Hand-over after the visit to the studio operator

They film concerts, talk shows and drama with full-frame cameras in places where no operator can stand: on stage, over the audience, close to a set. They need a cinema camera with built-in remote pan and tilt, for use indoors. We expect 4,000 a year.

**Movement**
- Pan ±170°, tilt −30° to +195°
- 0.02 to 60°/s on both axes, with no visible steps or play
- No more than 30 dB(A) at 1 m

**Lenses and accessories**
- E-mount: flange distance 18 mm, throat 46.1 mm, ten contacts
- Lenses up to 1.7 kg and 100 mm across, with very different balance points
- 15 mm rods, 60 mm apart, 85 mm below the optical axis

**Size and mounting**
- At most 250 mm wide and 320 mm high with the lens level; at most 5.5 kg without lens
- Stands on a tripod or hangs upside down: 1/4-20 UNC threads, four M3 on a 100 mm square for a ceiling bracket, one M4 for a safety wire
- One tripod thread must hold 235 N, more than three times the loaded weight
- People grab it. 100 N sideways on the camera head, or down on a rod's front end, must break nothing

**Connections**
- 19.5 V DC, 80 W at most
- SDI, timecode and genlock on BNC, HDMI, optical, network, five-pin XLR audio, two memory cards

**Cost**
Mechanics, motors and gearing should stay under €600 a camera, with tooling spread over three years.

**Who makes it**
We are a mid-sized broadcast equipment maker with our own assembly hall, clean room, test bay and small machine shop. Regular suppliers cover sheet metal, stamping, forging, plastics, rubber, light-metal and zinc foundry work, extrusion, gears, springs, turned parts, printed prototypes, finishing and circuit boards.

## Design

**What decides the design**

The tilt drive must turn an imperfectly balanced lens at 60°/s, quietly and without play, inside an arm thin enough for the 250 mm width. I estimate 1.8 N m for head and lens at their worst balance and 0.15 N m for a quick start, so 1.95 N m in all.

**1. Keep the electronics out of the moving head**

The main board is 115 x 164 mm, and only 117 mm is free between the sides of the cradle. Laid flat, the board would be too wide once the head has walls; on edge, it would make the head over 160 mm long or high. Either way it would load the tilt drive. The head therefore holds little more than mount, filter and sensor. Processing, recording and connectors go into the base.

**2. Two arms, with the lens between them**

A single arm saves a bearing, but the lens then hangs from one side and every push twists the picture. With two arms the half-width adds up as 58.5 free for the lens, 2 cover, 10 cheek, 1.5 gap and 41.5 arm: 113.5 mm, or 227 mm overall.

The cradle's tail sweeps a radius of 138 mm. The tilt axis lies 140 mm above the bridge between the arms, so the tail passes with about 2 mm to spare. The top is at 289 mm.

**3. Balance by sliding the head**

A fixed head would need counterweights or a stronger drive: moving a 1.7 kg lens by 70 mm changes the moment by 1.7 x 9.81 x 0.07 = 1.2 N m. The head slides 70 mm, which takes the mount from 69 mm behind the tilt axis to the axis itself.

It runs on acetal over a 3 mm anodised plate. An M6 bolt with a short lever clamps it: 30 N at 25 mm gives 0.75 N m, or roughly 600 N of clamping force.

**4. One drive, used twice**

Each axis has a 42 mm stepper, 20 mm long, a 16:80 belt and 20:120 helical gears. The ratio is 5 x 6 = 30, so 60°/s is 300 rpm at the motor.

- Torque: 0.16 N m x 0.72 left at that speed x 30 x 0.83 efficiency = 2.9 N m peak. I rate it at 2.3, against 1.95 needed.
- At rest, half current gives about 0.08 x 30 = 2.4 N m, against 1.8.
- Slow moves: 64 microsteps make 1.8/64/30 = 0.0009° each, about 21 a second at 0.02°/s.

A 30:1 worm would hold without power, but at about half efficiency it gives only 1.7 N m. A motor 34 mm long would thicken the drive arm by more than 10 mm, for torque I don't need. Servo motors with precision reducers would strain the €600. Sharing every drive part between the axes serves it.

**5. Take the play out at the last gear**

The output wheel is split. Three springs push its second half along the 30° helix until both flanks grip the pinion. At about 17 N each they give 51/tan 30° = 88 N at the teeth, more than the 2.9/0.0485 = 60 N of peak drive. Grease keeps the sliding half free on its ribs. An absolute encoder on each output reads the true angle.

**6. A hollow pan joint instead of a slip ring**

Pan never exceeds ±170°, so the leads can twist. Two 3 mm leads, two thinner ones and six single cores pass through a 15 mm bore, which leaves room to thread their plugs.

Two 40 x 52 x 7 bearings carry the yoke, standing or hanging. Their outer rings are clamped on a spacer, and a nut draws the inner rings together. A 100 N push at lens height, 180 mm above them, makes 18 N m. Over 11 mm between bearing centres that is about 1.6 kN, which a bearing of this size carries at rest.

**7. A closed box under the arms**

The uprights are ribbed castings with a 3 mm web. Each is held to a channel-shaped foot by four M4 screws and two dowels. A 3 mm steel lid with twelve screws closes the channel once the leads lie in it, because an open channel twists easily.

In tilt, the drive-side bearing fixes the cradle sideways. The other floats on a wave washer, so width errors don't load the bearings.

**8. Flange distance set by shims**

Die-cast and milled seats alone won't hold 18 mm closely enough for a full-frame sensor. Three shims, chosen from 0.2 to 0.8 mm, set both distance and squareness.

Three spring leaves of about 19 N pull the lens home: 57 N x 30 mm = 1.7 N m about the mount's lower edge. A 1.7 kg lens with its weight 100 mm ahead uses all of that, so heavy lenses get a support on the rods. It suits lenses 82 to 122 mm across; a heavy one with a narrower barrel isn't held yet, and needs a taller pad. Upside down its pad carries nothing, so a 10 mm hook-and-loop strap, woven and faced with rubber for grip, runs through two slots in the support and round the lens. At 116 mm from the mount it takes 1.7 N m/0.116 m, about 15 N, or up to 10 N a side. Its ends lap by 60 mm or more, so each square centimetre carries under 2 N, and I count on 5. The support is clamped where the strap clears the focus and zoom rings.

**9. Air through the base**

A 40 mm fan draws air over the 12 W processor through a duct and blows it out at the rear. A foam gasket seals fan to panel, so warm air doesn't return. Connectors sit in three rows, served by boards at two heights.

**How it is made at 4,000 a year**

- Frame, head and sliding gear halves: A380 die castings, machined only at seats, holes, threads and gear teeth. Magnesium would lighten the head, but one alloy for frame and head suits the cost aim.
- Fixed gear halves: zinc die castings, hobbed.
- Covers: PC-ABS V0 mouldings, mostly with 2 mm walls, drafted, with slides where holes face sideways.
- Flat steel parts: laser-cut. The volume doesn't repay stamping dies.
- Shafts, pinions and tripod sockets: turned, since their fits need it.
- Lens mount: turned and milled brass, chromed against wear.
- Heat sink: sawn from an extruded profile.
- Bought: motors, belts, bearings, encoders, fan, filter, sensor and connectors.

**Order of assembly**

1. Fit sockets, boards, duct and fan into the tray.
2. Build the pan joint on its deck and set the bearing preload. Draw the leads up through the shaft and screw the deck down.
3. Add base shell and rear panel.
4. Bolt on foot and turntable with pan centred. Lay in the leads, close the lid, and fit uprights, inner covers and bridge cover.
5. Hold the cradle between the arms and push the trunnions in from outside.
6. Fit the tilt drive on the left, and the locks and relay board on the right. Close the arms.
7. Build the head in the clean room, mount it on its slide, and screw the slide to the cradle. Connect and close the head.
8. Add rods, lens support and strap. Test upright and inverted.

For service, the left outer arm cover comes off with four screws and bares the tilt drive. The relay board lets the head's leads be changed without opening the base.

**Check against the brief**

| Target | Verdict |
|---|---|
| Pan ±170°, tilt −30° to +195° | Met on nominal sizes; buffers stop pan at about 172° and tilt about 3° beyond its range; the tail's 2 mm over the bridge is to be checked on the first castings |
| 0.02 to 60°/s, no steps or play | To be tested; 2.3 N m rated against 1.95 |
| 30 dB(A) | To be tested; belt, helical teeth, microsteps and a rubber motor pad serve it. The 1.5 W fan on the 12 V rail may well be louder: its noise at the air flow needed has to be worked out, and a slower fan chosen if it is too much, with a larger heat sink if its air then falls short |
| E-mount | Throat and ten contacts met; 18 mm is set by shims; the fit of the claws is to be tested with lenses |
| Lens 1.7 kg, 100 mm | Width met, 117 mm free; heavy lenses need the support, which needs a taller pad for barrels under 82 mm, and upside down its strap, whose hold is to be tested; balance over the 70 mm slide to be tested |
| Rods, tripod, bracket and wire threads | Met as drawn: 15 mm rods, 60 mm apart and 85 mm below the axis; two 1/4-20 sockets, four M3 on a 100 mm square, one M4 |
| 250 x 320 mm | Met as drawn, 227 x 289 mm; whether the tilt brake fits within the 250 mm is to be checked |
| 5.5 kg | Budget 4.6 kg; to be weighed |
| 235 N on one thread | To be tested; 2.9 MPa under the socket's flange; the bending of the tray's floor round it is still to be calculated |
| 100 N by hand | To be tested; the rod sees 100 N x 86 mm, about 37 MPa. Sideways, the drive-side arm takes the push alone, 100 N x 137 mm where it leaves the foot; its stress and screws need a sum before release |
| 80 W | To be tested; the rails add up to about 61 W before conversion losses |
| Connections | Every socket is there; signals to be tested |
| €600 | Not costed; quotes are needed, with tooling spread over 12,000 cameras; shared drives, steppers, one alloy for frame and head and laser-cut sheet serve it |

**Weak spots**

- There is no brake. Without power a relay shorts the tilt motor, which I expect to drag up to 0.8 N m. A balanced head sinks slowly; a badly balanced one falls to its buffer. That can catch a hand, so no camera should go out until the tilt has a tested brake that grips when power fails. That need is missed. The brake must hold 1.8 N m at the joint. At the motor 0.06 N m would do, but only 2 mm is free behind it and about 5 mm before its shaft, and a brake there lets go if the belt breaks. Its type, place and wiring, and its share of the 23 mm of width left, have to be worked out.
- The tilt lock is for transport. With it engaged, 100 N on a rod's end puts 12.4 N m/23 mm, about 540 N, on the bolt. That acts 32 mm beyond the nearer of two M3 shoulder screws 34 mm apart, which so takes 540 x 66/34, about 1,050 N. Calculate this screw and its thread in the casting; if they are too weak, the bolt needs a guide near its tip. Test this first.
- The arms are slim. I expect about 6 arcminutes of lean under a 30 N side push.
- The camera is unsealed, for indoor use only.

design.py (build123d, millimetres) builds the pieces and their assembly, and ends with product, the parts list, where each made piece names the folder of its shop programs. Its other words: bodies: what moves as one, the first standing still; joins: how the copies of a body hold; joints: a tree, each at 0 in the pose drawn; stops: copies that meet at the end of a range; couples: gears, screws, belts and cables; springs: their two ends; cables: drawn only; order: each copy with the way it comes from, and how far; show: about six seconds of the product at work; limbs: a latch, tab or flap that bends as part of its piece; carries: the load of its use; yearly: how many are made in a year; spec: the ratings, loads, sizes and flows of such a product; drives: what moves each axis; tools: tool points with their payload. Part 1 of 4:

FILE: design.py
"""Pan-tilt cinema camera: base, yoke, cradle and sliding sensor head. The lens side is -x."""
from math import acos, asin, atan, copysign, cos, degrees, pi, radians, sin, sqrt, tan

from build123d import *


def polar(r, *angles):
    return [(r * cos(radians(a)), r * sin(radians(a))) for a in angles]


def pair_x(*points):
    return [(s * x, y) for x, y in points for s in (-1, 1)]


def pair_y(*points):
    return [(x, s * y) for x, y in points for s in (-1, 1)]


# Shop sizes
WALL, DRAFT, CAST_DRAFT = 2, 1, 2  # moulded wall, and draft of mouldings and castings
INSIDE_R, SHUT_OFF = WALL / 2, 3  # inside corners of mouldings, and the lean of steel that shuts on steel
STEP_R = 0.8  # the foot of a step in a moulding's outside
PITCH = {2: 0.4, 2.5: 0.45, 3: 0.5, 4: 0.7, 5: 0.8, 6: 1}  # ISO coarse threads
CLEAR = {2: 2.4, 2.5: 2.9, 3: 3.4, 4: 4.5, 5: 5.5, 6: 6.6}  # ISO 273 clearance holes
THIRDS = (90, 210, 330)

# Base
BASE_R, RIM_Z, SKIRT_Z, TRAY_Z = 99, 73, 6, 0.5
BOX_X, BOX_Y, BOX_Z = 134, 91.5, 65.5
BLEND_X, BLEND_ANGLE = 39.5, 11  # the facet between box and round base
SHELL_WALL, SHELL_DRAFT, FLOOR_Z = 2.5, 0.6, 3
LEDGE_R, LEDGE_Z = 81, 68.5  # dust ledge under the turntable
INLET_X, INLET_HALF, INLET_Z = (-73, -20), 32, 3.8
FEET = pair_y((-48, 66), (112, 62))
TRIPOD, TRIPOD_D, TRIPOD_Z = [(0, 0), (-30, 0)], 11, 5.5  # 1/4-20 UNC, ISO 1222
VIDEO_PIN, VIDEO_PIN_D, TRIPOD_DEPTH = (-14, 0), 5, 5.5  # hole for a tripod plate's pin, ISO 1222
HANGER_SCREWS, HANGER_DEPTH = pair_y((-30, 50), (70, 50)), 5  # M3 for the ceiling bracket
WIRE_ANCHOR, ANCHOR_DEPTH = (-10, 72), 8  # M4 for the safety wire
CLIP_RISE, CLIP_WALL_Y, CLIP_Z, CLIP_DRAFT = 5, 8.5, 20.5, 1.5  # cable clips, and their walls under the pan shaft
DECK_Z, DECK_T, DECK_FRONT = 40, 3, -76
DECK_POSTS = [(-62, -48), (-62, 48), (36, -49), (57, 18)]
SHELL_SCREWS = pair_y((-62, 62), (22, 85))
DECK_WINDOWS = pair_y((-36, 62))  # cable ways
SIDE_THREADS = [(116, 17.5), (116, 54.5)]
SIDE_SEAT = 90.6
DOOR_X, DOOR_W, DOOR_TOP = 74.8, 59, 28.3
HINGE_Y, HINGE_Z = -89.2, 7.15
LAMP_Z, LAMPS, FRONT_EYE = 28, pair_x((30, 0)), (16, 7)
LAMP_BOARD_X, LAMP_SCREWS = -86.5, pair_x((18, 0))

# Rear panel, as (y, z) seen from behind
PANEL_X, PANEL_T, PANEL_Y, PANEL_TOP = 132.2, 1, 86.2, 62.3
PANEL_SCREWS = [*pair_x((81.7, 11.4), (81.7, 57.8)), (4.2, 57.8)]
VENT, VENT_RINGS, VENT_STEP = (4.2, 31.5), ((11.9, 14.6), (15.7, 18.6)), 27.5
DC_JACK, LAN, OPTION, HDMI = (-67.2, 49.8), (-46.1, 49.5), (62.8, 49.5), (36.8, 46.1)
TIMECODE, GENLOCK, SDI, OPTICAL = (-28, 47.8), (33.6, 18.2), (-37, 32.4), (-55.7, 31.5)
XLR, SETUP, RESET, REAR_EYE = (61.4, 25.8), (-46, 17.9), (-58, 17.6), (-23.9, 18.9)
EARTH, CORD_CLAMP, SERVICE, BRACKET = (-69, 35.8), (-70, 20.5), (47.8, 14.6), (48.5, 56.6)
TETHER, LAN_LAMPS, PANEL_TONGUE = (74.8, 46.6), pair_x((5.2, 4.9)), 46
BNC_SCREW, HDMI_SCREW, XLR_SCREWS = (7.6, 3.8), (0, 8.7), [(-9.8, 10), (9.8, -10)]  # from each socket's middle

# Boards and cooling
PCB = 1.6
LOW_Z, HIGH_Z = 9.4, 41  # undersides of the floor boards and of the connector board
LOW_TOP, HIGH_TOP = LOW_Z + PCB, HIGH_Z + PCB
MAIN_BOARD, DRIVE_BOARD, CONNECTOR_BOARD = (12, 127, -82, 82), (-74, -14, -36, 36), (86, 127, -80, 82)
MAIN_SCREWS, DRIVE_SCREWS = pair_y((18, 74)), pair_y((-69, 31), (-19, 31))
STANDOFFS = [(106, -76), (106, -25), (106, 33), (106, 77.5)]
AIR_Y = VENT[0]
PROCESSOR, STACKER, CARD_SLOTS = (88, AIR_Y), (94, 56), (72, -64)
SINK_L, SINK_W, SINK_H, CHIP_H, CHIP_PAD_T = 40, 40, 24, 2.5, 1
SINK_ROOF = CHIP_H + 0.75 * CHIP_PAD_T  # squeezes the pad by a quarter
SINK_BASE = SINK_ROOF + 3
SINK_SCREWS = [(PROCESSOR[0] + s * 13, AIR_Y - s * 17) for s in (-1, 1)]
FAN_T, FAN_SEAT, FAN_SCREWS = 10, 6, pair_x((16, -16), (16, 16))  # 40 mm fan, holes on a 32 square
FAN_GASKET_T = 2  # squeezed by 30%
DUCT_X, DUCT_SCREWS = (66, PANEL_X - 0.7 * FAN_GASKET_T - FAN_T), [(88, AIR_Y + s * 27.5) for s in (-1, 1)]
SOCKET_L, SOCKET_H = 8, 5
# Sockets as (x, y, the way the lead leaves)
MAIN_SOCKETS = {"lamp": (17, -24, 180), "head power": (17, 10, 180), "fan": (114, -40, 90)}
MAIN_LINK, MAIN_COAX = (17, 26, 180), (17, -7, 180)
DRIVE_SOCKETS = {"left tally": (-19, -18, 0), "tilt motor": (-19, -6, 0), "tilt reader": (-19, 6, 0), "right tally": (-19, 18, 0),
                 "pan reader": (-36, -31, -90), "pan motor": (-54, 31, 90)}
DRIVE_LINK = (-36, 31, 90)

# One drive serves pan and tilt. Its z starts at the frame's face and its pinion lies toward -y
MODULE, HELIX, WHEEL_TEETH, PINION_TEETH, BACKLASH = 0.7, 30, 120, 20, 0.08
WHEEL_R, PINION_R = (n * MODULE / cos(radians(HELIX)) / 2 for n in (WHEEL_TEETH, PINION_TEETH))
MESH = WHEEL_R + PINION_R
FIXED_Z, SLIDING_Z, PINION_Z = (1.5, 5.5), (6.8, 10.3), (1, 11)  # tooth faces
FLANGE_STEP, FLANGE_Z, RETAINER_Z, RETAINER_T, PILOT_D = 0.5, 3.5, 13.3, 1.2, 24
WHEEL_SCREWS, RIB_R, RIB_ARC, RIB_PLAY = polar(16, *THIRDS), (28, 30), (35, 85), 0.4
# The wheels' teeth and ribs run in a synthetic lithium grease, NLGI 2, which is kept off the belt
SPRING_D, SPRING_WIRE, SPRING_Z = 8.8, 0.8, SLIDING_Z[0] + WALL
BELT_PITCH, BELT_LINE, BELT_C, LARGE_TEETH, SMALL_TEETH = 2, 0.254, 56.3, 80, 16  # GT2 belt, 216 long
LARGE_R, SMALL_R = (n * BELT_PITCH / pi / 2 - BELT_LINE for n in (LARGE_TEETH, SMALL_TEETH))
PULLEY_Z, BELT_Z, PULLEY_SEAT = (15.5, 22.5), (16.5, 22.5), 13.4
PIN_D, PIN_GRIP = 5, 7
MOTOR_W, MOTOR_L, MOTOR_Z, PLATE_Z, PLATE_T = 42, 20, 12.5, 13.5, 1.5  # NEMA 17
MOTOR_WAY = MOTOR_W + 1.6  # the frame's window for the motor, at its wide side
MOTOR_SCREWS, PLATE_SCREWS = pair_x((15.5, -15.5), (15.5, 15.5)), pair_x((25.5, -14), (25.5, 10))  # from the motor's axis
RATIO = WHEEL_TEETH / PINION_TEETH * LARGE_TEETH / SMALL_TEETH
RING_D, RING_T, READER_SCREWS, READER_RISE = (40, 52), 2.5, pair_x((9.5, -35)), 6.2  # encoder

# Pan joint
PAN_BEARING, PAN_SPAN, PAN_BORE = (40, 52, 7), 18, 16  # 6808
PAN_THREAD, NUT_H, PAN_PILOT, PAN_TOP = 36, 6, 33, 68  # M36 x 1
RETAINER_SCREWS, FOOT_SCREWS = polar(33, *THIRDS), polar(12, 45, 135, 225, 315)
RETAINER_D, RETAINER_NIP = 75, 0.3  # the outer rings stand proud of the deck, by more than their widths stray
PAN_STOP_R, PAN_STOP_Z = 65, 62  # stops the pan at 172 degrees
BUFFER, STOP_PIN_D = (7, 11, 6), 6.6
PAN_READER_Z = PAN_TOP - READER_RISE

# Yoke. An arm's z runs outward from the middle plane, its y up from the tilt axis
TILT_Z, ARM_HALF, ARM_R, ARM_FOOT = 229, 40, 113.5, 73.5
ARM_IN, ARM_FLAT, ARM_SEAM, ARM_KNEE_Z, DOME_R = 72, 23, 86, 96.5, 102.8
BRIDGE_Z, BRIDGE_EDGE_Z, BRIDGE_Y, CORNER_R, KNEE_BULGE = 89, 80.5, 69, 9, 1.6
DISC_R, DISC_FACE = 60, 97
TALLY_X, TALLY_Z = 33, (98.4, 100.4)
TALLY_BOARD_Z, TALLY_SCREWS = 96.5, pair_x((14, 28.5))
TURNTABLE_R, TURNTABLE_SCREWS = 95.3, pair_x((14, -45), (14, 45))
BRIDGE_SCREWS, BRIDGE_WALL = pair_x((64, 77)), 2.1
WEB_Z, WEB_HALF = (80.5, 83.5), 29.5  # upright
BRIDGE_LEAD_Z, CABLE_WAY = 80.5, (15, 9)
TILT_BEARING, WAVE_T = (25, 37, 7), 1.5  # 6805
FOOT_HALF, FOOT_TOP, FOOT_END, EAR_TOP = 24, 83.5, 7, 92
LID_T, LID_SCREWS = 3, pair_y(*pair_x((18, 22), (18, 58), (18, 67)))
UPRIGHT_SCREWS, UPRIGHT_DOWELS = pair_x((20, 78), (20, 88)), pair_x((12, 79))  # as (x, z)
OUTER_RIB, INNER_RIB, TIE_H = 13, 6.2, 2.7  # depths of an upright's ribs
INNER_SCREWS, OUTER_SCREWS = pair_x((12, -58), (16, -86)), pair_x((34, -64), (34, -120))
OUTER_LEAN = 8  # the outer cover's screws lean, so that a driver passes the other arm
LOCK_R, LOCK_TRAVEL, LOCK_T, BOLT_L, BOLT_W, TONGUE_W = 25, 5, 2, 86, 12, 8
FRICTION_T = 0.8  # two light spring washers hold each bolt, which slides with about 8 N
BOLT_SLOTS, BOLT_KNOBS = (29, 63), (47, 80)  # from the bolt's tip
TILT_BOLT, PAN_BOLT = (0, -LOCK_R - 0.5), (14, LEDGE_Z + 1 - TILT_Z)  # tips, drawn back
BOLT_SCREWS = [(TILT_BOLT[0], TILT_BOLT[1] - d) for d in BOLT_SLOTS] + [(PAN_BOLT[0], PAN_BOLT[1] + d) for d in BOLT_SLOTS]
KNOBS = [(TILT_BOLT[0], TILT_BOLT[1] - BOLT_KNOBS[1]), (PAN_BOLT[0], PAN_BOLT[1] + BOLT_KNOBS[0])]
KNOB_WAYS = [(x, y + s * LOCK_TRAVEL / 2) for (x, y), s in zip(KNOBS, (1, -1))]
TILT_BUFFERS = polar(32.5, 232, 308)
PAN_RANGE, TILT_RANGE = [-170, 170], [-30, 195]

# Cradle
CHEEK_HALF, CHEEK_Z, CHEEK_FLOOR = 25, (60.5, 70.5), 67.5
TRUNNION_END, TRUNNION_D, TRUNNION_BORE = 68.5, 24.5, 13
TRUNNION_DOWELS, DOWEL_SEAT = polar(9.3, 30, 150), 2.98
DOWEL_FIT, DOWEL_SLIP = 3.02, 3.05  # reamed for dowels that locate, and for those that only clock a trunnion on its pilot
TRUNNION_SCREWS, CHEEK_COVER_SCREWS = polar(9.2, *THIRDS), [(14, -28), (14, -68), (0, 18.5)]
BED_Z, BED_Y, BED_TAIL, TAIL_R = (136, 151.5), 54, 110.7, 180
BED_SCREWS, BED_DOWELS = pair_x((7.5, 142.5)), pair_x((17.5, 142.5))  # as (x, z)
ROD_D, ROD_Z, ROD_Y, ROD_X = 15, TILT_Z - 85, 30, (-124, -8)  # 15 mm lightweight rod standard: 60 apart, 85 under the lens
SOCKET_X, SOCKET_TOP, ROD_SCREW_X = (-38, -4), 155.5, -20
SLIDE_T, SLIDE_TRAVEL, SLOT_W, SLIDE_PLAY = 3, 70, 8, 0.4
RAIL_Y = 22.5  # the bed's ribs under the slide plate
SLIDE_SCREWS, SLIDE_RESTS = pair_y(*[(x, RAIL_Y) for x in (2, 32, 62, 92)]), pair_y((34, 43), (84, 43))
SHOE_X, SHOE_Y, SHOE_T, KEYS = (49.5, 104), 17.5, 2, [(52.5, 62.5), (73, 88.2)]
TONGUE_SCREWS, SHOE_SCREWS = [(56.5, 0)], [(77, 0), (84.2, 0)]
CARRIAGE_X, CARRIAGE_Y, CARRIAGE_SCREWS = (72.5, 100.5), 40, pair_y((79, 25.5), (79, 34.5))
CLAMP_X, LEVER_ANGLE, LEVER_SWING = 94.5, -35, 70
SUPPORT_X, SUPPORT_T, CROSS_Z = -54.5, 15, 132.2
SUPPORT_LUG, LUG_RISE, POST_X, POST_TRAVEL = (13, 28), (3.5, 16.5), -32.5, 20  # so high that the knob clears the bridge anywhere on the rods
GUARD_D, GUARD_Y, GUARD_Z, GUARD_X = 5, 66.5, (164.4, 215.8), (16, 88)
CABLE_D, CABLE_Z, BUSH_Y = 8.5, 183, 63

# Head. Its z runs back from the front face, its y up from the optical axis
HEAD_X, HEAD_HALF, HEAD_Y, HEAD_R = 71, 54, (-74.5, 54.5), 12
SEAM_Z, SEAM_R, BACK_R, CORNER_BACK_R, NOTCH_Y = 43.7, 135, 130, 126.5, -52.5
NOTCH, NOTCH_R = [(15, -100), (15, -74), (16.5, -67), (23.5, NOTCH_Y - 0.3)], 3  # as (z, y)
HEAD_SCREWS, HEAD_SCREW_SEAT = pair_y((31.3, 38)), HEAD_HALF - 1.1  # as (z, y)
CORNER_SCREWS, CORNER_SEAT = pair_x((24, -61)), 24
BEZEL_D, MOUNT_D, MOUNT_Z, THROAT_D, CLAW_D, FLANGE_BACK = 68, 61.5, (-1.7, 1), 46.1, 43.6, 18
MOUNT_SCREWS, MOUNT_BACK = polar(27, 45, 135, 225, 315), 4.5
CLAW_GAPS, LENS_STOP = [(90, 62), (212, 52), (328, 46)], 176  # gaps as (middle, width), unequal so that a lens enters one way
LEAF_T, LEAF_R, LEAF_ROOTS, LEAF_ARC, LEAF_LIFT = 0.6, (21.9, 24.9), (140, 256, 16), 19.6, 2.5  # the claws' spring, 19 N a leaf
RELEASE_ANGLE, RELEASE_R, RELEASE_PIN_R, RELEASE_TRAVEL = 203, 41, 27, 1.5
CONTACT_SCREWS = polar(27.5, 250, 290)
FILTER_Z, FILTER_SCREWS = (8.7, 13.7), [(-43, 14), (43, 14), (43, -26)]
SENSOR_T, SENSOR_BOARD, SENSOR_SCREWS = 3, (-44, 44, -42, 44), [(-38, 38), (38, 38), (0, -37)]
SENSOR_Z = MOUNT_Z[0] + FLANGE_BACK + 2  # the board's face, 2 behind the image plane
SENSOR_SIZE, FILTER_WINDOW, GASKET_T, PAD_T, WASHER_T = (46, 36), (40, 28), 2.4, 0.6, 0.5
SHIM_T = 0.5  # each of three shims is chosen on a collimator, for the flange distance and the sensor's squareness
ELBOW, ELBOW_NECK, ELBOW_Y, ELBOW_LEAN = (38, 17), 9, 59.3, 45  # the cable's entry as (z, y), high enough for a loop of 28 radius

# Places
ALONG_X, ALONG_Y = Plane.YZ, Plane.XZ  # sketches as (y, z) looking from +x, and as (x, z) looking from -y
HEAD_SIDE = Plane.ZY  # sketches as (z, y) in the head; its normal is -x
FLIP = Rot(180, 0, 0)
LEFT = Pos(0, 0, TILT_Z) * Rot(90, 0, 0)
RIGHT = Rot(0, 0, 180) * LEFT
PAN, TILT, IDLE = Pos(0, 0, DECK_Z) * FLIP, LEFT * Pos(0, 0, WEB_Z[1]), RIGHT * Pos(0, 0, WEB_Z[1])
DRIVES = PAN, TILT
PINIONS = [place * Pos(0, -MESH) for place in DRIVES]
BELTS = PINIONS[0] * Rot(0, 0, 90), PINIONS[1]
MOTORS = [place * Pos(0, -BELT_C) for place in BELTS]
PAN_MOTOR = (BELT_C, MESH)
PAN_PLATE_SCREWS = [(PAN_MOTOR[0] - y, PAN_MOTOR[1] + x) for x, y in PLATE_SCREWS]
TILT_PLATE_SCREWS = [(x, y - MESH - BELT_C) for x, y in PLATE_SCREWS]
RELAY_BOARD, RELAY_SCREWS = (-29.5, 29.5, -132, -98), TILT_PLATE_SCREWS[::3]  # in the right arm
PANEL = Pos(PANEL_X, 0, 0) * ALONG_X.location
FRONT = Pos(0, 0, LAMP_Z) * ALONG_X.location
HEAD = Pos(HEAD_X, 0, TILT_Z) * ALONG_X.location


# Outlines
def rect(x0, x1, y0, y1, r=0):
    with BuildSketch() as sketch:
        with Locations(((x0 + x1) / 2, (y0 + y1) / 2)):
            Rectangle(abs(x1 - x0), abs(y1 - y0))
        if r:
            fillet(sketch.vertices(), r)
    return sketch.sketch


def rects(points, w, h, r=0):
    return Sketch() + [rect(x - w / 2, x + w / 2, y - h / 2, y + h / 2, r) for x, y in points]


def circles(points, d):
    with BuildSketch() as sketch:
        with Locations(*points):
            Circle(d / 2)
    return sketch.sketch


def circle(r, x=0, y=0):
    return circles([(x, y)], 2 * r)


def slots(points, length, w, angle=0):
    with BuildSketch() as sketch:
        with Locations(*points):
            SlotOverall(length, w, rotation=angle)
    return sketch.sketch


def polygon(points, r=0):
    with BuildSketch() as sketch:
        Polygon(*points, align=None)
        if r:
            fillet(sketch.vertices(), r)
    return sketch.sketch


def hexagon(across):
    return polygon(polar(across / sqrt(3), *range(0, 360, 60)))


def stadium(half, y0):
    """Round on top about the origin, square below."""
    with BuildSketch() as sketch:
        with BuildLine():
            Polyline((-half, 0), (-half, y0), (half, y0), (half, 0))
            ThreePointArc((half, 0), (0, half), (-half, 0))
        make_face()
    return sketch.sketch


def sector(r0, r1, a0, a1, r=0):
    with BuildSketch() as sketch:
        with BuildLine():
            inner, outer = (polar(radius, a0, (a0 + a1) / 2, a1) for radius in (r0, r1))
            ThreePointArc(*inner)
            ThreePointArc(*outer)
            Line(inner[0], outer[0])
            Line(inner[2], outer[2])
        make_face()
        if r:
            fillet(sketch.vertices(), r)
    return sketch.sketch


def shifted(points, by):
    return [(x + by[0], y + by[1]) for x, y in points]


# Features. Heights are measured along the normal of the plane "on"
def prism(outline, z0, z1, draft=0, on=Plane.XY):
    """The outline at z0, drawn to z1; draft narrows it on the way."""
    rise, solids = Vector(0, 0, abs(z1 - z0)), []
    for face in outline.faces():
        face = face if face.normal_at().Z > 0 else -face
        solid = Solid.extrude_taper(face, rise, draft) if draft else Solid.extrude(face, rise)
        solids.append(on.location * Pos(0, 0, z0) * (solid if z1 > z0 else solid.mirror(Plane.XY)))
    return solids


def pad(outline, z0, z1, draft=0, on=Plane.XY):
    add(prism(outline, z0, z1, draft, on))


def pocket(outline, z0, z1, draft=0, on=Plane.XY):
    add(prism(outline, z0, z1, draft, on), mode=Mode.SUBTRACT)


def trim(outline, z0, z1, draft=0, on=Plane.XY):
    add(prism(outline, z0, z1, draft, on), mode=Mode.INTERSECT)


def revolved(profile, on=Plane.XY):
    """A solid of revolution about the plane's normal, from (r, z) corners."""
    section = Face(Wire.make_polygon([(r, 0, z) for r, z in profile]))
    return on.location * Solid.revolve(section, 360, Axis.Z)


def turn(profile, points=((0, 0),), mode=Mode.ADD, on=Plane.XY):
    add([on.location * Pos(x, y) * revolved(profile) for x, y in points], mode=mode)


def bosses(points, d, z0, z1, draft=0, on=Plane.XY, mode=Mode.ADD):
    """Round bosses from their root z0 to their tip z1, d across at the tip."""
    root = d / 2 + abs(z1 - z0) * tan(radians(draft))
    turn([(0, z0), (root, z0), (d / 2, z1), (0, z1)], points, mode, on)


def holes(points, d, z0, z1, draft=0, on=Plane.XY):
    """Holes from their mouth z0 to their end z1, d across at the end."""
    bosses(points, d, z0, z1, draft, on, Mode.SUBTRACT)


def tap_drill(size):
    return size - PITCH[size]


def drill_depth(size, depth):
    return depth + 3 * PITCH[size]


def tapped(points, size, z0, z1, on=Plane.XY):
    """Blind threads from z0 to z1, with the tap drill's run-out and point beyond."""
    way, r = (1 if z1 > z0 else -1), tap_drill(size) / 2
    floor = z0 + way * drill_depth(size, abs(z1 - z0))
    profile = [(0, z0 - way), (size / 2, z0 - way), (size / 2, z1), (r, z1), (r, floor), (0, floor + way * 0.6 * r)]
    turn(profile, points, Mode.SUBTRACT, on)


def countersinks(points, z0, z1):
    """For ISO 10642 M3, from the face z0 through to z1."""
    neck = z0 + (1 if z1 > z0 else -1) * (SINK_D - CLEAR[3]) / 2
    turn([(0, z0), (SINK_D / 2, z0), (CLEAR[3] / 2, neck), (CLEAR[3] / 2, z1), (0, z1)], points, Mode.SUBTRACT)


def round_roots(part, z, way=1, r=0.8):
    """Fillets what rises from the floor at z, toward +z or, with way -1, toward -z."""
    def reach(face):
        size = face.bounding_box()
        return sorted(round(way * (end - z), 2) for end in (size.min.Z, size.max.Z))

    walls = {edge for face in part.faces() if reach(face)[1] > r and reach(face)[0] <= 0 for edge in face.edges()}
    floors = [face for face in part.faces() if reach(face) == [0, 0] and way * face.normal_at().Z > 0]
    fillet([edge for face in floors for edge in face.edges() if edge in walls], r)


def level_edges(part, z):
    return part.edges().filter_by(lambda edge: all(abs((edge @ t).Z - z) < 0.01 for t in (0, 0.3, 0.7)))


SINK_D = 6.7
ORIGIN = [(0, 0)]


# ---------------------------------------------------------------- Base
def base_body(inset, z0, z1, box_z1, draft):
    """The round base and its rear box, inset from the outline and drafted away from z0."""
    r = BASE_R - inset
    with BuildPart() as body:
        turn([(0, z0), (r, z0), (r - abs(z1 - z0) * tan(radians(draft)), z1), (0, z1)])
        pad(rect(0, BOX_X - inset, inset - BOX_Y, BOX_Y - inset, max(3 - inset, 1) if draft < 5 else 0), z0, box_z1, draft)
    return body.part


def base_blend(inset, z0, z1, draft):
    half = [(BLEND_X + run, BOX_Y - inset - run * tan(radians(BLEND_ANGLE))) for run in (15, -15)]
    return prism(polygon(half + [(x, -y) for x, y in half[::-1]]), z0, z1, draft)


BOARD_BOSSES = MAIN_SCREWS + DRIVE_SCREWS + STANDOFFS + DUCT_SCREWS
POST_SEAT = DECK_Z - 3


def tray_notches():
    """In the rim: air inlets in front and on each side, and room for the door's knuckle."""
    inlets = rect(-110, -85, -INLET_HALF, INLET_HALF) + [rect(*INLET_X, side * 57, side * 110) for side in (-1, 1)]
    return prism(inlets, SKIRT_Z, INLET_Z, 5) + prism(rect(DOOR_X - DOOR_W / 2, DOOR_X + DOOR_W / 2, -100, -80), SKIRT_Z, 4.4, 5)


def floor_inlets():
    """Air slots in the floor"""
    return prism(slots([(-82, y) for y in range(-24, 25, 8)], 10.3, 3.3), FLOOR_Z, TRAY_Z, 3)


def make_tray(cast=False):
    with BuildPart() as tray:
        add(base_body(0.4, SKIRT_Z, TRAY_Z, TRAY_Z, 35))
        add(base_blend(0.4, SKIRT_Z, TRAY_Z, 35))
        add(base_body(5, SKIRT_Z, FLOOR_Z, FLOOR_Z, 35), mode=Mode.SUBTRACT)
        add(tray_notches(), mode=Mode.SUBTRACT)
        add(floor_inlets(), mode=Mode.SUBTRACT)
        holes(FEET, 13, TRAY_Z, TRAY_Z + 1, 5)
        bosses(BOARD_BOSSES, 6.4, FLOOR_Z, LOW_Z, CAST_DRAFT)
        bosses([(TRIPOD[1][0] / 2, 0)], 90, FLOOR_Z, TRIPOD_Z, 45)  # spreads the tripod's load
        bosses(DECK_POSTS, 12.6, FLOOR_Z, DECK_Z, 1.8)
        bosses([WIRE_ANCHOR], 9, FLOOR_Z, ANCHOR_DEPTH + 5.5, CAST_DRAFT)
        round_roots(tray, FLOOR_Z)
        bosses(HANGER_SCREWS, 7, FLOOR_Z, LOW_Z - 0.6, CAST_DRAFT)
        bosses([VIDEO_PIN], 8.4, TRIPOD_Z, TRAY_Z + TRIPOD_DEPTH + 1.8, CAST_DRAFT)
        holes([VIDEO_PIN], VIDEO_PIN_D, TRAY_Z, TRAY_Z + TRIPOD_DEPTH, 4)
        root = CLIP_WALL_Y - (CLIP_Z - TRIPOD_Z) * tan(radians(CLIP_DRAFT))
        pad(rects(pair_y((0, root + 1.5)), 14.6, 3), TRIPOD_Z, CLIP_Z + 2.5, CLIP_DRAFT)
        holes(DECK_POSTS, 8, TRAY_Z, POST_SEAT, 1.8)
        holes(DECK_POSTS, CLEAR[4], POST_SEAT, DECK_Z, 6)
        if cast:
            holes(TRIPOD, TRIPOD_D - 1.4, TRIPOD_Z, TRAY_Z, 4)
        else:
            holes(TRIPOD, TRIPOD_D, TRIPOD_Z, TRAY_Z)
            holes(BOARD_BOSSES, 3, LOW_Z, TRAY_Z)
            tapped(HANGER_SCREWS, 3, TRAY_Z, TRAY_Z + HANGER_DEPTH)
            tapped([WIRE_ANCHOR], 4, TRAY_Z, TRAY_Z + ANCHOR_DEPTH)
    return tray.part


TRIPOD_THREAD, TRIPOD_DRILL, TRIPOD_H = 6.35, (5.1, TRIPOD_DEPTH + 2), TRIPOD_Z - TRAY_Z
TRIPOD_PROFILE = [(5.2, 0), (5.52, 0.6), (5.52, TRIPOD_H), (7.5, TRIPOD_H), (7.5, TRIPOD_DRILL[1] + 0.8)]


def make_tripod_socket():
    """Pressed in from inside, so that the tripod's screw pulls its flange onto the floor; blind, so that no screw reaches a board."""
    with BuildPart() as socket:
        turn([(0, 0), *TRIPOD_PROFILE, (0, TRIPOD_PROFILE[-1][1])])
        holes(ORIGIN, TRIPOD_THREAD, 0, TRIPOD_DEPTH)
        holes(ORIGIN, TRIPOD_DRILL[0], 0, TRIPOD_DRILL[1])
    return socket.part


DECK_TOP, DECK_BOSS_Z, HUB_TOP = DECK_Z + DECK_T, DECK_Z + PIN_GRIP, DECK_Z + PAN_SPAN + 2
READER_POST_Z, PAN_PIN = PAN_READER_Z - PCB, (0, MESH)


def make_pan_deck(cast=False):
    """Carries the pan bearings, the pan drive and the base shell"""
    with BuildPart() as deck:
        outline = (circle(93) & rect(DECK_FRONT, 66, -100, 100)) + rect(20, 84, 27, 87.5, 3)
        pad(outline, DECK_Z, DECK_TOP, CAST_DRAFT)
        for angle in (20, 115, 160, 200, 245, 340):  # ribs
            pad(Rot(0, 0, angle) * rect(28, 60, -1.5, 1.5), DECK_TOP, DECK_TOP + 3, 3)
        bosses(ORIGIN, 59, DECK_TOP, HUB_TOP, 1.5)
        round_roots(deck, DECK_TOP)
        bosses(RETAINER_SCREWS, 6.4, DECK_TOP, DECK_BOSS_Z, CAST_DRAFT)
        bosses(DECK_POSTS + [PAN_PIN], 8.4, DECK_TOP, DECK_BOSS_Z, CAST_DRAFT)
        bosses(READER_SCREWS, 5.6, DECK_TOP, READER_POST_Z, 1.5)
        bosses([(0, -PAN_STOP_R)], 8.4, DECK_TOP, PAN_STOP_Z, 1.5)
        bosses([(0, -PAN_STOP_R)], STOP_PIN_D, PAN_STOP_Z, PAN_STOP_Z + BUFFER[2], 1.5)
        bosses(SHELL_SCREWS, 6.4, DECK_Z, DECK_Z - 3, CAST_DRAFT)
        bosses(PAN_PLATE_SCREWS, 6, DECK_Z, DECK_Z - PLATE_Z, 1.5)
        pocket(rects([PAN_MOTOR], MOTOR_WAY, MOTOR_WAY, 3), DECK_TOP, DECK_Z, CAST_DRAFT)
        pocket(rects(shifted([PAN_MOTOR], (-21, 0)), 11.2, 12.2, 1.5), DECK_TOP, DECK_Z, CAST_DRAFT)
        pocket(slots(DECK_WINDOWS, 20.2, 12.2) + slots([(44, -68)], 22.2, 12.2, 30), DECK_TOP, DECK_Z, CAST_DRAFT)
        holes(ORIGIN, 48.5, HUB_TOP, DECK_Z + PAN_SPAN - 1, CAST_DRAFT)
        if cast:
            holes(ORIGIN, PAN_BEARING[1] - 2, DECK_Z, DECK_Z + PAN_SPAN - 0.5, 2.3)
        else:
            face = DECK_Z + RETAINER_NIP
            holes(ORIGIN, RETAINER_D + 1, DECK_Z, face)
            turn([(0, face), (26.5, face), (26, face + 0.5), (26, DECK_Z + PAN_SPAN), (0, DECK_Z + PAN_SPAN)], mode=Mode.SUBTRACT)
            holes([PAN_PIN], PIN_D, DECK_Z, DECK_BOSS_Z)
            holes(RETAINER_SCREWS, 3, DECK_Z, DECK_BOSS_Z)
            holes(DECK_POSTS, 4, DECK_Z, DECK_BOSS_Z)
            holes(SHELL_SCREWS, 3, DECK_Z - 3, DECK_TOP)
            tapped(PAN_PLATE_SCREWS, 3, DECK_Z - PLATE_Z, DECK_Z - PLATE_Z + 6)
            tapped(READER_SCREWS, 2.5, READER_POST_Z, READER_POST_Z - 5)
    return deck.part


WELL_SEAT, INSERT_D = DECK_TOP + SHELL_WALL, 4
DOOR_OPENING = (DOOR_X - DOOR_W / 2, DOOR_X + DOOR_W / 2, 0, DOOR_TOP)
CATCH_X, CATCH_BEND = (11, 27.5), 10  # from the door's middle; degrees
PAN_LOCK = (-PAN_BOLT[0], WEB_Z[1] + FLANGE_Z + LOCK_T / 2)


def front_openings(play=0):
    """Two lamps and the infrared eye, about the lamps' height."""
    return circles(LAMPS, 2.6 - play) + rects(ORIGIN, FRONT_EYE[0] - play, FRONT_EYE[1] - play, 1)


def base_room():
    """Inside the shell, with its corners rounded."""
    with BuildPart() as drum:
        pad(circle(BASE_R - SHELL_WALL), SKIRT_Z, LEDGE_Z - SHELL_WALL, SHELL_DRAFT)
        fillet(drum.edges().group_by(Axis.Z)[-1], SHELL_WALL / 2)
    with BuildPart() as rear:
        pad(rect(0, BOX_X - SHELL_WALL, SHELL_WALL - BOX_Y, BOX_Y - SHELL_WALL, 2.2), SKIRT_Z, BOX_Z - SHELL_WALL, SHELL_DRAFT)
        fillet(rear.edges().group_by(Axis.Z)[-1], SHELL_WALL / 2)
    return drum.part + rear.part


def make_base_shell():
    with BuildPart() as shell:
        add(base_body(0, SKIRT_Z, RIM_Z, BOX_Z, SHELL_DRAFT))
        chamfer(shell.edges().group_by(Axis.Z)[-1], 0.6)
        box_top = shell.edges().filter_by_position(Axis.Z, BOX_Z - 0.01, BOX_Z + 0.01)
        fillet([e for e in box_top if e.geom_type == GeomType.LINE or e.length < 10], 0.8)
        add(base_blend(0, SKIRT_Z, BOX_Z - 0.8, SHELL_DRAFT))
        fillet(level_edges(shell, BOX_Z).filter_by(GeomType.CIRCLE).filter_by(lambda edge: edge.radius > BOX_Y), STEP_R)
        add(base_room(), mode=Mode.SUBTRACT)
        holes(ORIGIN, 2 * TURNTABLE_R + 1, RIM_Z, LEDGE_Z, DRAFT)
        fillet(level_edges(shell, LEDGE_Z), INSIDE_R)
        holes(ORIGIN, 2 * LEDGE_R, LEDGE_Z, LEDGE_Z - SHELL_WALL)
        bosses(SHELL_SCREWS, 10, LEDGE_Z - SHELL_WALL, DECK_TOP, SHELL_DRAFT)  # screw wells
        holes(SHELL_SCREWS, 6.4, LEDGE_Z, WELL_SEAT, SHELL_DRAFT)
        holes(SHELL_SCREWS, CLEAR[3], WELL_SEAT, DECK_TOP)
        pocket(rects([PAN_LOCK], TONGUE_W + 0.6, LOCK_T + 1), LEDGE_Z, LEDGE_Z - SHELL_WALL)  # takes the pan lock's bolt
        # Card door: opening, finger recess, and two jambs with notches for its pins
        pocket(rect(*DOOR_OPENING, 1.2), 85, 95, on=ALONG_Y)
        pocket(rect(DOOR_X + CATCH_X[0], DOOR_X + DOOR_W / 2, 25, 30.6, 0.6), BOX_Y - 1, 95, on=ALONG_Y)
        roof = BOX_Z - SHELL_WALL + 0.5
        jambs = [(DOOR_X + s * (DOOR_W / 2 + 1.4), -87.9) for s in (-1, 1)]
        pad(rects(jambs, 6, 3.8), roof, SKIRT_Z, 0.5)
        pocket(rects([(DOOR_X, HINGE_Y)], DOOR_W + 5, 2.3), SKIRT_Z, HINGE_Z + 1.15)
        pocket(rect(*DOOR_OPENING, 1.2), -HINGE_Y + 0.1, 95, on=ALONG_Y)
        # Inserts for the side threads
        pad(rects(pair_y((SIDE_THREADS[0][0] - 2, 88.2)), 14, 4), roof, SKIRT_Z, 0.5)
        for side in (-1, 1):
            holes(SIDE_THREADS, INSERT_D, side * 95, side * 85, on=ALONG_Y)
            holes(SIDE_THREADS, 5.6, side * 95, side * SIDE_SEAT, on=ALONG_Y)
        # Rear panel: opening, flanges and recess
        pocket(rect(-80, 80, 0, PANEL_TOP + 0.2), 129, 140, on=ALONG_X)
        pad(rects(pair_y((130.3, 83.2)), 5.2, 12.6), roof, SKIRT_Z, 0.5)
        pad(rects([(130.5, AIR_Y)], 4.8, 9.2), roof, 53.3, 0.5)
        pocket(rect(-PANEL_Y - 0.2, PANEL_Y + 0.2, 0, PANEL_TOP + 0.2), PANEL_X, 140, on=ALONG_X)
        holes(PANEL_SCREWS, INSERT_D, PANEL_X, 127, on=ALONG_X)
        pocket(Pos(0, LAMP_Z) * front_openings(), -85, -105, on=ALONG_X)
    return shell.part


DOOR_H, KNUCKLE_END, PIN_END, SMALL_PIN = DOOR_TOP - HINGE_Z - 0.25, 27.4, 21.5, (2, 10)


def catch_width():
    """The catch narrows toward its fold, where the mould's halves shut on each other"""
    (x0, x1), lean = CATCH_X, 9.2 * tan(radians(SHUT_OFF))
    return prism(polygon([(x0, 0.2), (x0 + lean, -9), (x1 - lean, -9), (x1, 0.2), (x1 - 0.1, 4), (x0 + 0.1, 4)]), 0, -25, on=ALONG_Y)[0]


def make_card_door(drilled=True):
    """About its hinge, z outward. The folded catch springs 0.9 behind the shell's edge."""
    with BuildPart() as door:
        pad(rect(0.3 - DOOR_W / 2, DOOR_W / 2 - 0.3, 0, DOOR_H, 1), 0.2, 2.2)
        pocket(rect(CATCH_X[0] - 1.2, DOOR_W, 16.6, 25), 0, 3)
        bosses(ORIGIN, 4.4, -KNUCKLE_END, KNUCKLE_END, on=ALONG_X)
        for side in (-1, 1):
            holes(ORIGIN, SMALL_PIN[0] + 0.1, side * DOOR_W / 2, side * (PIN_END if drilled else KNUCKLE_END), on=ALONG_X)
        catch = [(0.2, 15.2), (-8, 15.5), (-8.6, 16.2), (-8.6, 18.2), (-8, 18.9), (-3.8, 20.25), (-1.35, 22.05), (-1.05, 22.05), (-0.55, 20.85),
                 (3.2, 20.75), (3.2, 19.7), (-1.5, 19.6), (-3.8, 19.3), (-7.4, 18.05), (-7.4, 16.75), (0.2, 16.6)]
        with BuildPart() as fold:
            pad(polygon(catch), -CATCH_X[0], -CATCH_X[1], on=Plane.ZY)
            add(catch_width(), mode=Mode.INTERSECT)
    return door.part


WINDOW_R = BASE_R - SHELL_WALL - (LAMP_Z - SKIRT_Z) * tan(radians(SHELL_DRAFT))


def make_front_window():
    """Lamp pipes and infrared eye on one curved bar; z is the product's x."""
    inside = WINDOW_R
    with BuildPart() as window:
        pad(rect(-36, 36, -6, 6, 2), -85, -100)
        add(revolved([(inside - 1.8, -9), (inside + 0.07, -9), (inside - 0.12, 9), (inside - 2, 9)], Plane.ZX), mode=Mode.INTERSECT)
        with BuildPart() as pipes:
            pad(front_openings(0.2), -89, -100)
            add(revolved([(inside - 1, -9), (inside + SHELL_WALL, -9), (inside + SHELL_WALL, 9), (inside - 1, 9)], Plane.ZX), mode=Mode.INTERSECT)
        bosses(LAMP_SCREWS, 4.6, -93.8, LAMP_BOARD_X, DRAFT)
        holes(LAMP_SCREWS, 1.8, LAMP_BOARD_X, -92.8)
    return window.part


def vent_slots():
    spans = [(90 + k * VENT_STEP, 90 + (k + 1) * VENT_STEP) for k in range(-6, 6)]
    return [Pos(*VENT) * sector(r0, r1, a0 + degrees(0.55 / r0), a1 - degrees(0.55 / r0)) for r0, r1 in VENT_RINGS for a0, a1 in spans]


SOCKET_SCREWS = [*shifted([BNC_SCREW], TIMECODE), *shifted([BNC_SCREW], GENLOCK), BRACKET, *shifted(XLR_SCREWS, XLR)]


def make_rear_panel():
    with BuildPart() as panel:
        pad(rect(-PANEL_Y, PANEL_Y, SKIRT_Z + 0.7, PANEL_TOP, 1) + rects([(AIR_Y, SKIRT_Z + 2.1)], PANEL_TONGUE, 4), 0, PANEL_T)
        holes(PANEL_SCREWS + shifted([HDMI_SCREW], HDMI), CLEAR[3], 0, PANEL_T)
        holes(SOCKET_SCREWS + [TETHER], CLEAR[2.5], 0, PANEL_T)
        holes([DC_JACK], 11, 0, PANEL_T)
        holes([TIMECODE, GENLOCK], 12, 0, PANEL_T)
        holes([SDI], 13, 0, PANEL_T)
        holes([EARTH, CORD_CLAMP], 4.2, 0, PANEL_T)
        holes([RESET], 2, 0, PANEL_T)
        pocket(circles([XLR], 22.4), 0, PANEL_T)
        pocket(rects([LAN, OPTION], 17.4, 14.4, 0.5) + rects([OPTICAL], 15.6, 10.4, 0.5) + rects([HDMI], 15.6, 7.4, 1), 0, PANEL_T)
        pocket(rects([SETUP], 11.4, 6.4, 0.5) + rects([REAR_EYE], 11.6, 8.2, 0.8) + rects([(28.6, 56.2)], 2.6, 2.6) + rects([SERVICE], 7, 3, 0.5), 0, PANEL_T)
        pocket(Sketch() + vent_slots(), 0, PANEL_T)
    return panel.part


def make_rear_window():
    with BuildPart() as window:
        pad(rects(ORIGIN, 14, 11, 1), 0, -1.2, DRAFT)
        pad(rects(ORIGIN, 11.4, 8, 0.8), 0, PANEL_T, DRAFT)
    return window.part


FILM_T = 0.5


def make_service_cover():
    with BuildPart() as cover:
        pad(rects(ORIGIN, 10.5, 6, 1), 0, FILM_T)
    return cover.part


def sink_section():
    """Seven fins on a base that bridges the processor on two rails; as (y, z) over the board."""
    half, roof = SINK_W / 2, SINK_ROOF
    corners = [(-half, 0), (6 - half, 0), (6 - half, roof), (half - 6, roof), (half - 6, 0), (half, 0)]
    for k in range(7):
        y = half - 0.8 - k * (SINK_W - 1.6) / 6
        corners += [(y + 0.8, SINK_BASE)] * (k > 0) + [(y + 0.8 - 0.2 * (k > 0), SINK_H), (y - 0.8 + 0.2 * (k < 6), SINK_H)] + [(y - 0.8, SINK_BASE)] * (k < 6)
    return corners


SINK_HOLES = shifted(SINK_SCREWS, (-PROCESSOR[0], -PROCESSOR[1]))


def make_heat_sink():
    with BuildPart() as sink:
        pad(polygon(sink_section()), -SINK_L / 2, SINK_L / 2, on=ALONG_X)
        holes(SINK_HOLES, 2.5, 0, SINK_BASE)
    return sink.part


DUCT_HALF, DUCT_END = 22.9, 4
FAN_Z = VENT[1] - LOW_TOP


def duct_body(inset):
    """Low over the heat sink, rising to the fan; open below and toward the front."""
    x0, x1 = DUCT_X[0] - 0.5, DUCT_X[1] - inset * DUCT_END / WALL
    ramp = shifted([(DUCT_X[1] - 18, 27.5), (DUCT_X[1] - 8, 41.4)], (inset / 2, -inset))
    end = (x1 - 0.5 * inset / WALL, ramp[1][1])
    with BuildSketch() as side:
        add(polygon([(x0, 0), (x1, 0), end, *ramp[::-1], (x0 + ramp[0][1] * tan(radians(SHUT_OFF)), ramp[0][1])]))
        for corner, r in ((ramp[0], INSIDE_R + inset), (ramp[1], 2 * WALL - inset), *[(end, 1.2)] * (inset > 0)):
            fillet(side.vertices().sort_by_distance(corner)[0], r)
    with BuildPart() as body:
        pad(rect(x0 - 1, x1 + 1, inset - DUCT_HALF, DUCT_HALF - inset), 0, 43, 0.7)
        trim(side.sketch, -30, 30, on=ALONG_Y)
        eaves = body.edges().filter_by(lambda edge: abs(edge.center().Y) > 1 and edge.center().Z > 1 and x0 + 5 < edge.center().X < DUCT_X[1] - 1)
        fillet(eaves, INSIDE_R + WALL - inset)
    return body.part


def make_duct():
    with BuildPart() as duct:
        add(duct_body(0))
        pad(rects(pair_y((DUCT_SCREWS[0][0], 27)), 9, 9, 1), 0, WALL, DRAFT)
        add(duct_body(WALL), mode=Mode.SUBTRACT)
        holes(shifted(DUCT_SCREWS, (0, -AIR_Y)), CLEAR[3], 0, WALL)
        holes([(0, FAN_Z)], 36, DUCT_X[1], DUCT_X[1] - DUCT_END - 1, on=ALONG_X)
        holes(shifted(FAN_SCREWS, (0, FAN_Z)), INSERT_D, DUCT_X[1], DUCT_X[1] - DUCT_END - 1, on=ALONG_X)
    return duct.part

def make_fan_gasket():
    """Seals the fan to the vent, so that all its air leaves the base"""
    with BuildPart() as gasket:
        pad(rects(ORIGIN, 41, 41, 3) - circle(VENT_RINGS[1][1]), 0, FAN_GASKET_T)
    return gasket.part


# ---------------------------------------------------------------- Boards, bare
def board(outline, screws, d, thickness=PCB):
    with BuildPart() as bare:
        pad(outline - circles(screws, d), 0, thickness)
    return bare.part


def make_main_board():
    outline = rect(*MAIN_BOARD, 3) - circles(DECK_POSTS[2:], 17) - circles(SINK_SCREWS, 2.7)
    return board(outline, MAIN_SCREWS + STANDOFFS + DUCT_SCREWS, 3.2)


def make_drive_board():
    return board(rect(*DRIVE_BOARD, 3), DRIVE_SCREWS, 3.2)


def make_connector_board():
    return board(rect(*CONNECTOR_BOARD, 3) - rect(100, 140, AIR_Y - 24, AIR_Y + 24, 2), STANDOFFS, 3.2)


def make_lamp_board():
    return board(rect(-35, 35, -9, 9, 2), LAMP_SCREWS, 2.4)


def make_tally_board():
    return board(sector(23, 36.5, 35, 145, 1.5), TALLY_SCREWS, 2.4, 1)


def make_relay_board():
    return board(rect(*RELAY_BOARD, 3), RELAY_SCREWS, 3.2)


def make_sensor_board():
    return board(rect(*SENSOR_BOARD, 4), SENSOR_SCREWS, 2.7)


# ---------------------------------------------------------------- Drive and shafts
def gear_outline(teeth):
    """Transverse section of involute teeth, one of them on +x."""
    r = teeth * MODULE / cos(radians(HELIX)) / 2
    pressure = atan(tan(radians(20)) / cos(radians(HELIX)))
    base, root, tip = r * cos(pressure), r - 1.25 * MODULE, r + MODULE

    def half_angle(radius):
        roll = acos(min(base / radius, 1))
        return degrees(pi / 2 / teeth - BACKLASH / 2 / r + tan(pressure) - pressure - tan(roll) + roll)

    edges, step = [], 360 / teeth
    for k in range(teeth):
        rising, falling = ([polar(radius, k * step + s * half_angle(radius))[0] for radius in (root, r, tip)] for s in (-1, 1))
        edges += [Edge.make_three_point_arc(*rising), Edge.make_line(rising[2], falling[2]), Edge.make_three_point_arc(*falling[::-1]),
                  Edge.make_line(falling[0], polar(root, (k + 1) * step - half_angle(root))[0])]
    return Wire(edges)


def twist(r, z):
    return degrees(z * tan(radians(HELIX)) / r)


def wheel_rim(z0, z1, toothed):
    """Right-handed teeth; both wheels lie on one helix."""
    if not toothed:
        return prism(circle(WHEEL_R + MODULE), z0, z1)
    section = gear_outline(WHEEL_TEETH)
    return Solid.make_loft([Pos(0, 0, z) * Rot(0, 0, twist(WHEEL_R, z)) * section for z in (z0, (z0 + z1) / 2, z1)], ruled=True)


RIM_D = 90


def rib_wedges(play=0):
    return Sketch() + [polygon([(0, 0), *polar(40, a + RIB_ARC[0] - play, a + RIB_ARC[1])]) - circle(5) for a in THIRDS]


def make_fixed_wheel(toothed=True):
    """Carries the load. Its three ribs centre and key the sliding wheel."""
    with BuildPart() as wheel:
        add(wheel_rim(*FIXED_Z, toothed))
        holes(ORIGIN, RIM_D, FIXED_Z[0], FLANGE_Z, DRAFT)
        with BuildPart() as ribs:
            turn([(RIB_R[0], FIXED_Z[1]), (RIB_R[1], FIXED_Z[1]), (RIB_R[1] - 0.07, SPRING_Z + 0.5), (RIB_R[0] + 0.1, SPRING_Z + 0.5)])
            trim(rib_wedges(), FIXED_Z[1], RETAINER_Z, DRAFT)
        bosses(WHEEL_SCREWS, 6.3, FIXED_Z[1], RETAINER_Z, DRAFT)
        holes(WHEEL_SCREWS, CLEAR[3], RETAINER_Z, FLANGE_Z, DRAFT)
        holes(ORIGIN, PILOT_D if toothed else PILOT_D - 0.8, FLANGE_Z, FIXED_Z[1])
    return wheel.part


def make_sliding_wheel(toothed=True):
    """The springs push it 0.3 to 0.9 toward the fixed wheel, until the helix has taken up the backlash and the ribs' play."""
    with BuildPart() as wheel:
        add(wheel_rim(*SLIDING_Z, toothed))
        holes(ORIGIN, RIM_D, SLIDING_Z[1], SPRING_Z, DRAFT)
        with BuildPart(mode=Mode.SUBTRACT):  # ways for the ribs, drafted like them
            turn([(RIB_R[0] - 1.1, SLIDING_Z[0]), (RIB_R[1] + 0.14, SLIDING_Z[0]), (RIB_R[1] + 0.1, SPRING_Z), (RIB_R[0] - 1, SPRING_Z)])
            trim(rib_wedges(RIB_PLAY), SLIDING_Z[0], RETAINER_Z, DRAFT)
        holes(WHEEL_SCREWS, 7, SLIDING_Z[0], SPRING_Z, CAST_DRAFT)
        holes(ORIGIN, 26, SLIDING_Z[0], SPRING_Z, CAST_DRAFT)
    return wheel.part


def coil_spring(d, wire, length):
    with BuildPart() as spring:
        pad(circle(d / 2) - circle(d / 2 - wire), 0, length)
    return spring.part


def make_wheel_spring():
    return coil_spring(SPRING_D, SPRING_WIRE, RETAINER_Z - SPRING_Z)


def make_spring_retainer():
    with BuildPart() as retainer:
        pad(circle(22) - circle(10) - circles(WHEEL_SCREWS, CLEAR[3]), 0, RETAINER_T)
    return retainer.part


SMALL_BEARING = (PIN_D, 11, 5)  # 685
PINION_SEAT, PINION_BORE = SMALL_BEARING[1] - 0.01, 9  # N7
PINION_PROFILE = [(7.15, PINION_Z[1]), (7.15, PULLEY_Z[0]), (PULLEY_SEAT / 2 + 0.03, PULLEY_Z[0]), (PULLEY_SEAT / 2 + 0.03, PULLEY_Z[1] - 0.6),
                  (PULLEY_SEAT / 2 - 0.25, PULLEY_Z[1])]


def make_pinion():
    """Left-handed teeth, a knurled seat for the pulley, and a bearing in each end."""
    z0, z1, r, deep = PINION_Z[0], PULLEY_Z[1], PINION_SEAT / 2, SMALL_BEARING[2]
    with BuildPart() as pinion:
        section = Pos(0, 0, z0) * Rot(0, 0, -twist(PINION_R, z0)) * Face(gear_outline(PINION_TEETH))
        add(Solid.extrude_linear_with_rotation(section, (0, 0, z0), (0, 0, PINION_Z[1] - z0), -twist(PINION_R, PINION_Z[1] - z0)))
        turn([(0, PINION_Z[1]), *PINION_PROFILE, (0, z1)])
        turn([(0, z0), (r + 0.3, z0), (r, z0 + 0.3), (r, z0 + deep), (PINION_BORE / 2, z0 + deep), (PINION_BORE / 2, z1 - deep), (r, z1 - deep),
              (r, z1 - 0.3), (r + 0.3, z1), (0, z1)], mode=Mode.SUBTRACT)
    return pinion.part


PINION_WAVE_T = 0.6
PIN_TOP, PIN_THREAD = PULLEY_Z[1] + PINION_WAVE_T, 7
PIN_PROFILE = [(2.2, -PIN_GRIP), (2.52, 0.6 - PIN_GRIP), (2.52, 0), (3.4, 0), (3.4, PINION_Z[0]), (2.49, PINION_Z[0]), (2.49, PIN_TOP - 0.3), (2.2, PIN_TOP)]


def make_pinion_pin():
    """Knurled where it is pressed in. Play would be backlash, so the bearings are bonded on, under the 40 N of a wave washer."""
    with BuildPart() as pin:
        turn([(0, -PIN_GRIP), *PIN_PROFILE, (0, PIN_TOP)])
        tapped(ORIGIN, 3, PIN_TOP, PIN_TOP - PIN_THREAD)
    return pin.part


def belt_teeth(r, teeth):
    return circle(r) - circles(polar(r - 0.15, *(k * 360 / teeth for k in range(teeth))), 1.2)


def make_large_pulley():
    z0, z1 = PULLEY_Z
    with BuildPart() as pulley:
        pad(belt_teeth(LARGE_R, LARGE_TEETH), BELT_Z[0], z1)
        pad(circle(LARGE_R + 1.3), z0, BELT_Z[0])
        turn([(9.2, z1), (9.3, z0 + WALL), (22.5, z0 + WALL), (22.6, z1)], mode=Mode.SUBTRACT)
        fillet(level_edges(pulley, z0 + WALL), INSIDE_R)
        holes(ORIGIN, PULLEY_SEAT, z0, z1)
    return pulley.part


def make_motor_plate():
    """Its slots set the belt's tension."""
    with BuildPart() as plate:
        pad(rects(ORIGIN, 58, MOTOR_W, 3) - circle(11.25) - circles(MOTOR_SCREWS, CLEAR[3]) - slots(PLATE_SCREWS, 6, CLEAR[3], 90), 0, PLATE_T)
    return plate.part


def make_motor_pad():
    with BuildPart() as rubber:
        pad(rects(ORIGIN, MOTOR_W, MOTOR_W, 4) - circle(11.25) - circles(MOTOR_SCREWS, CLEAR[3]), 0, PLATE_Z - MOTOR_Z)
    return rubber.part


def flange_profile(step_r, flange_r):
    """The wheel's end of either shaft: a step for the inner ring, the flange and the pilot."""
    pilot = PILOT_D / 2 - 0.02
    return [(step_r, 0), (step_r, FLANGE_STEP), (flange_r, FLANGE_STEP), (flange_r, FLANGE_Z), (pilot, FLANGE_Z), (pilot, FIXED_Z[1] - 0.4), (pilot - 0.4, FIXED_Z[1])]


def hollow_shaft(profile, bore):
    z0, z1, r = profile[0][1], profile[-1][1], bore / 2
    return [(r + 0.5, z0), *profile, (r + 0.5, z1), (r, z1 - 0.5), (r, z0 + 0.5)]


PAN_END, NUT_END = DECK_Z - PAN_TOP, -PAN_SPAN - NUT_H
PAN_SHAFT_PROFILE = [(PAN_PILOT / 2 - 0.5, PAN_END), (PAN_PILOT / 2 - 0.02, PAN_END + 0.5), (PAN_PILOT / 2 - 0.02, NUT_END - 0.5), (17.3, NUT_END - 0.5),
                     (PAN_THREAD / 2, NUT_END + 0.2), (PAN_THREAD / 2, -19), (17.2, -19), (17.2, -17), (19.5, -17), (20.005, -16.2), (20.005, 0), *flange_profile(21.7, 23)]


def make_pan_shaft():
    with BuildPart() as shaft:
        turn(hollow_shaft(PAN_SHAFT_PROFILE, PAN_BORE))
        tapped(WHEEL_SCREWS, 3, FLANGE_Z, FLANGE_Z - 4.5)
        tapped(FOOT_SCREWS, 4, PAN_END, PAN_END + 7)
    return shaft.part


NUT_PROFILE, NUT_HOLES = [(21.7, 0), (21.7, 0.5), (23, 0.5), (23, NUT_H - 0.5), (22.5, NUT_H)], polar(20.5, 0, 180)


def make_pan_nut():
    """Nothing lies between the inner rings: the nut is drawn up until the pair drags 0.02 N m, about 300 N of preload, and locked."""
    with BuildPart() as nut:
        turn([(PAN_THREAD / 2, 0), *NUT_PROFILE, (PAN_THREAD / 2, NUT_H)])
        holes(NUT_HOLES, 2.5, NUT_H, NUT_H - 3)  # for a pin spanner
        holes([(0, NUT_H / 2)], 3, 25, 15, on=ALONG_Y)  # for the screw that locks it
    return nut.part


SPACER_R, SPACER_H = (24.3, 25.9), PAN_SPAN - 2 * PAN_BEARING[2]


def make_outer_spacer():
    with BuildPart() as spacer:
        pad(circle(SPACER_R[1]) - circle(SPACER_R[0]), 0, SPACER_H)
    return spacer.part


def make_bearing_retainer():
    with BuildPart() as retainer:
        pad(circle(RETAINER_D / 2) - circle(SPACER_R[0]) - circles(RETAINER_SCREWS, CLEAR[3]), 0, PLATE_T)
    return retainer.part


TRUNNION_L = WEB_Z[1] - TRUNNION_END
TRUNNION_PROFILE = [(TRUNNION_D / 2 - 0.5, -TRUNNION_L), (TRUNNION_D / 2 - 0.02, 0.5 - TRUNNION_L), (TRUNNION_D / 2 - 0.02, -8), (12.505, -7.2), (12.505, 0),
                    *flange_profile(14.2, RING_D[0] / 2)]


def make_trunnion():
    with BuildPart() as trunnion:
        turn(hollow_shaft(TRUNNION_PROFILE, TRUNNION_BORE))
        holes(WHEEL_SCREWS, 3, FLANGE_STEP, FLANGE_Z)
        holes(TRUNNION_SCREWS, CLEAR[3], -TRUNNION_L, FIXED_Z[1])
        holes(TRUNNION_DOWELS, DOWEL_SEAT, -TRUNNION_L, 7 - TRUNNION_L)
    return trunnion.part


def make_lock_plate():
    """Notched for the tilt lock; its lug meets the buffers 3 degrees beyond the range."""
    lug, notch = 90 - sum(TILT_RANGE) / 2, rects([(0, TILT_BOLT[1])], TONGUE_W + 0.5, 2 * LOCK_TRAVEL + 1)
    with BuildPart() as plate:
        pad(circle(LOCK_R) + sector(20, 34, lug - 17, lug + 17, 1), 0, LOCK_T)
        pocket(circle(PILOT_D / 2 + 0.1) + circles(WHEEL_SCREWS, CLEAR[3]) + notch, 0, LOCK_T)
    return plate.part


def make_lock_bolt():
    """Its tip is the origin, and points to +y."""
    half = [(TONGUE_W / 2 - 0.8, 0), (TONGUE_W / 2, -1.2), (TONGUE_W / 2, -12), (BOLT_W / 2, -15), (BOLT_W / 2, -BOLT_L)]
    with BuildPart() as bolt:
        pad(polygon(half + [(-x, y) for x, y in half[::-1]]), 0, LOCK_T)
        pocket(slots([(0, -d - LOCK_TRAVEL / 2) for d in BOLT_SLOTS], LOCK_TRAVEL + 4.1, 4.3, 90), 0, LOCK_T)
        holes([(0, -d) for d in BOLT_KNOBS], CLEAR[3], 0, LOCK_T)
    return bolt.part


KNOB_PAD, KNOB_L = (10, 12), WEB_Z[1] + FLANGE_Z - ARM_IN
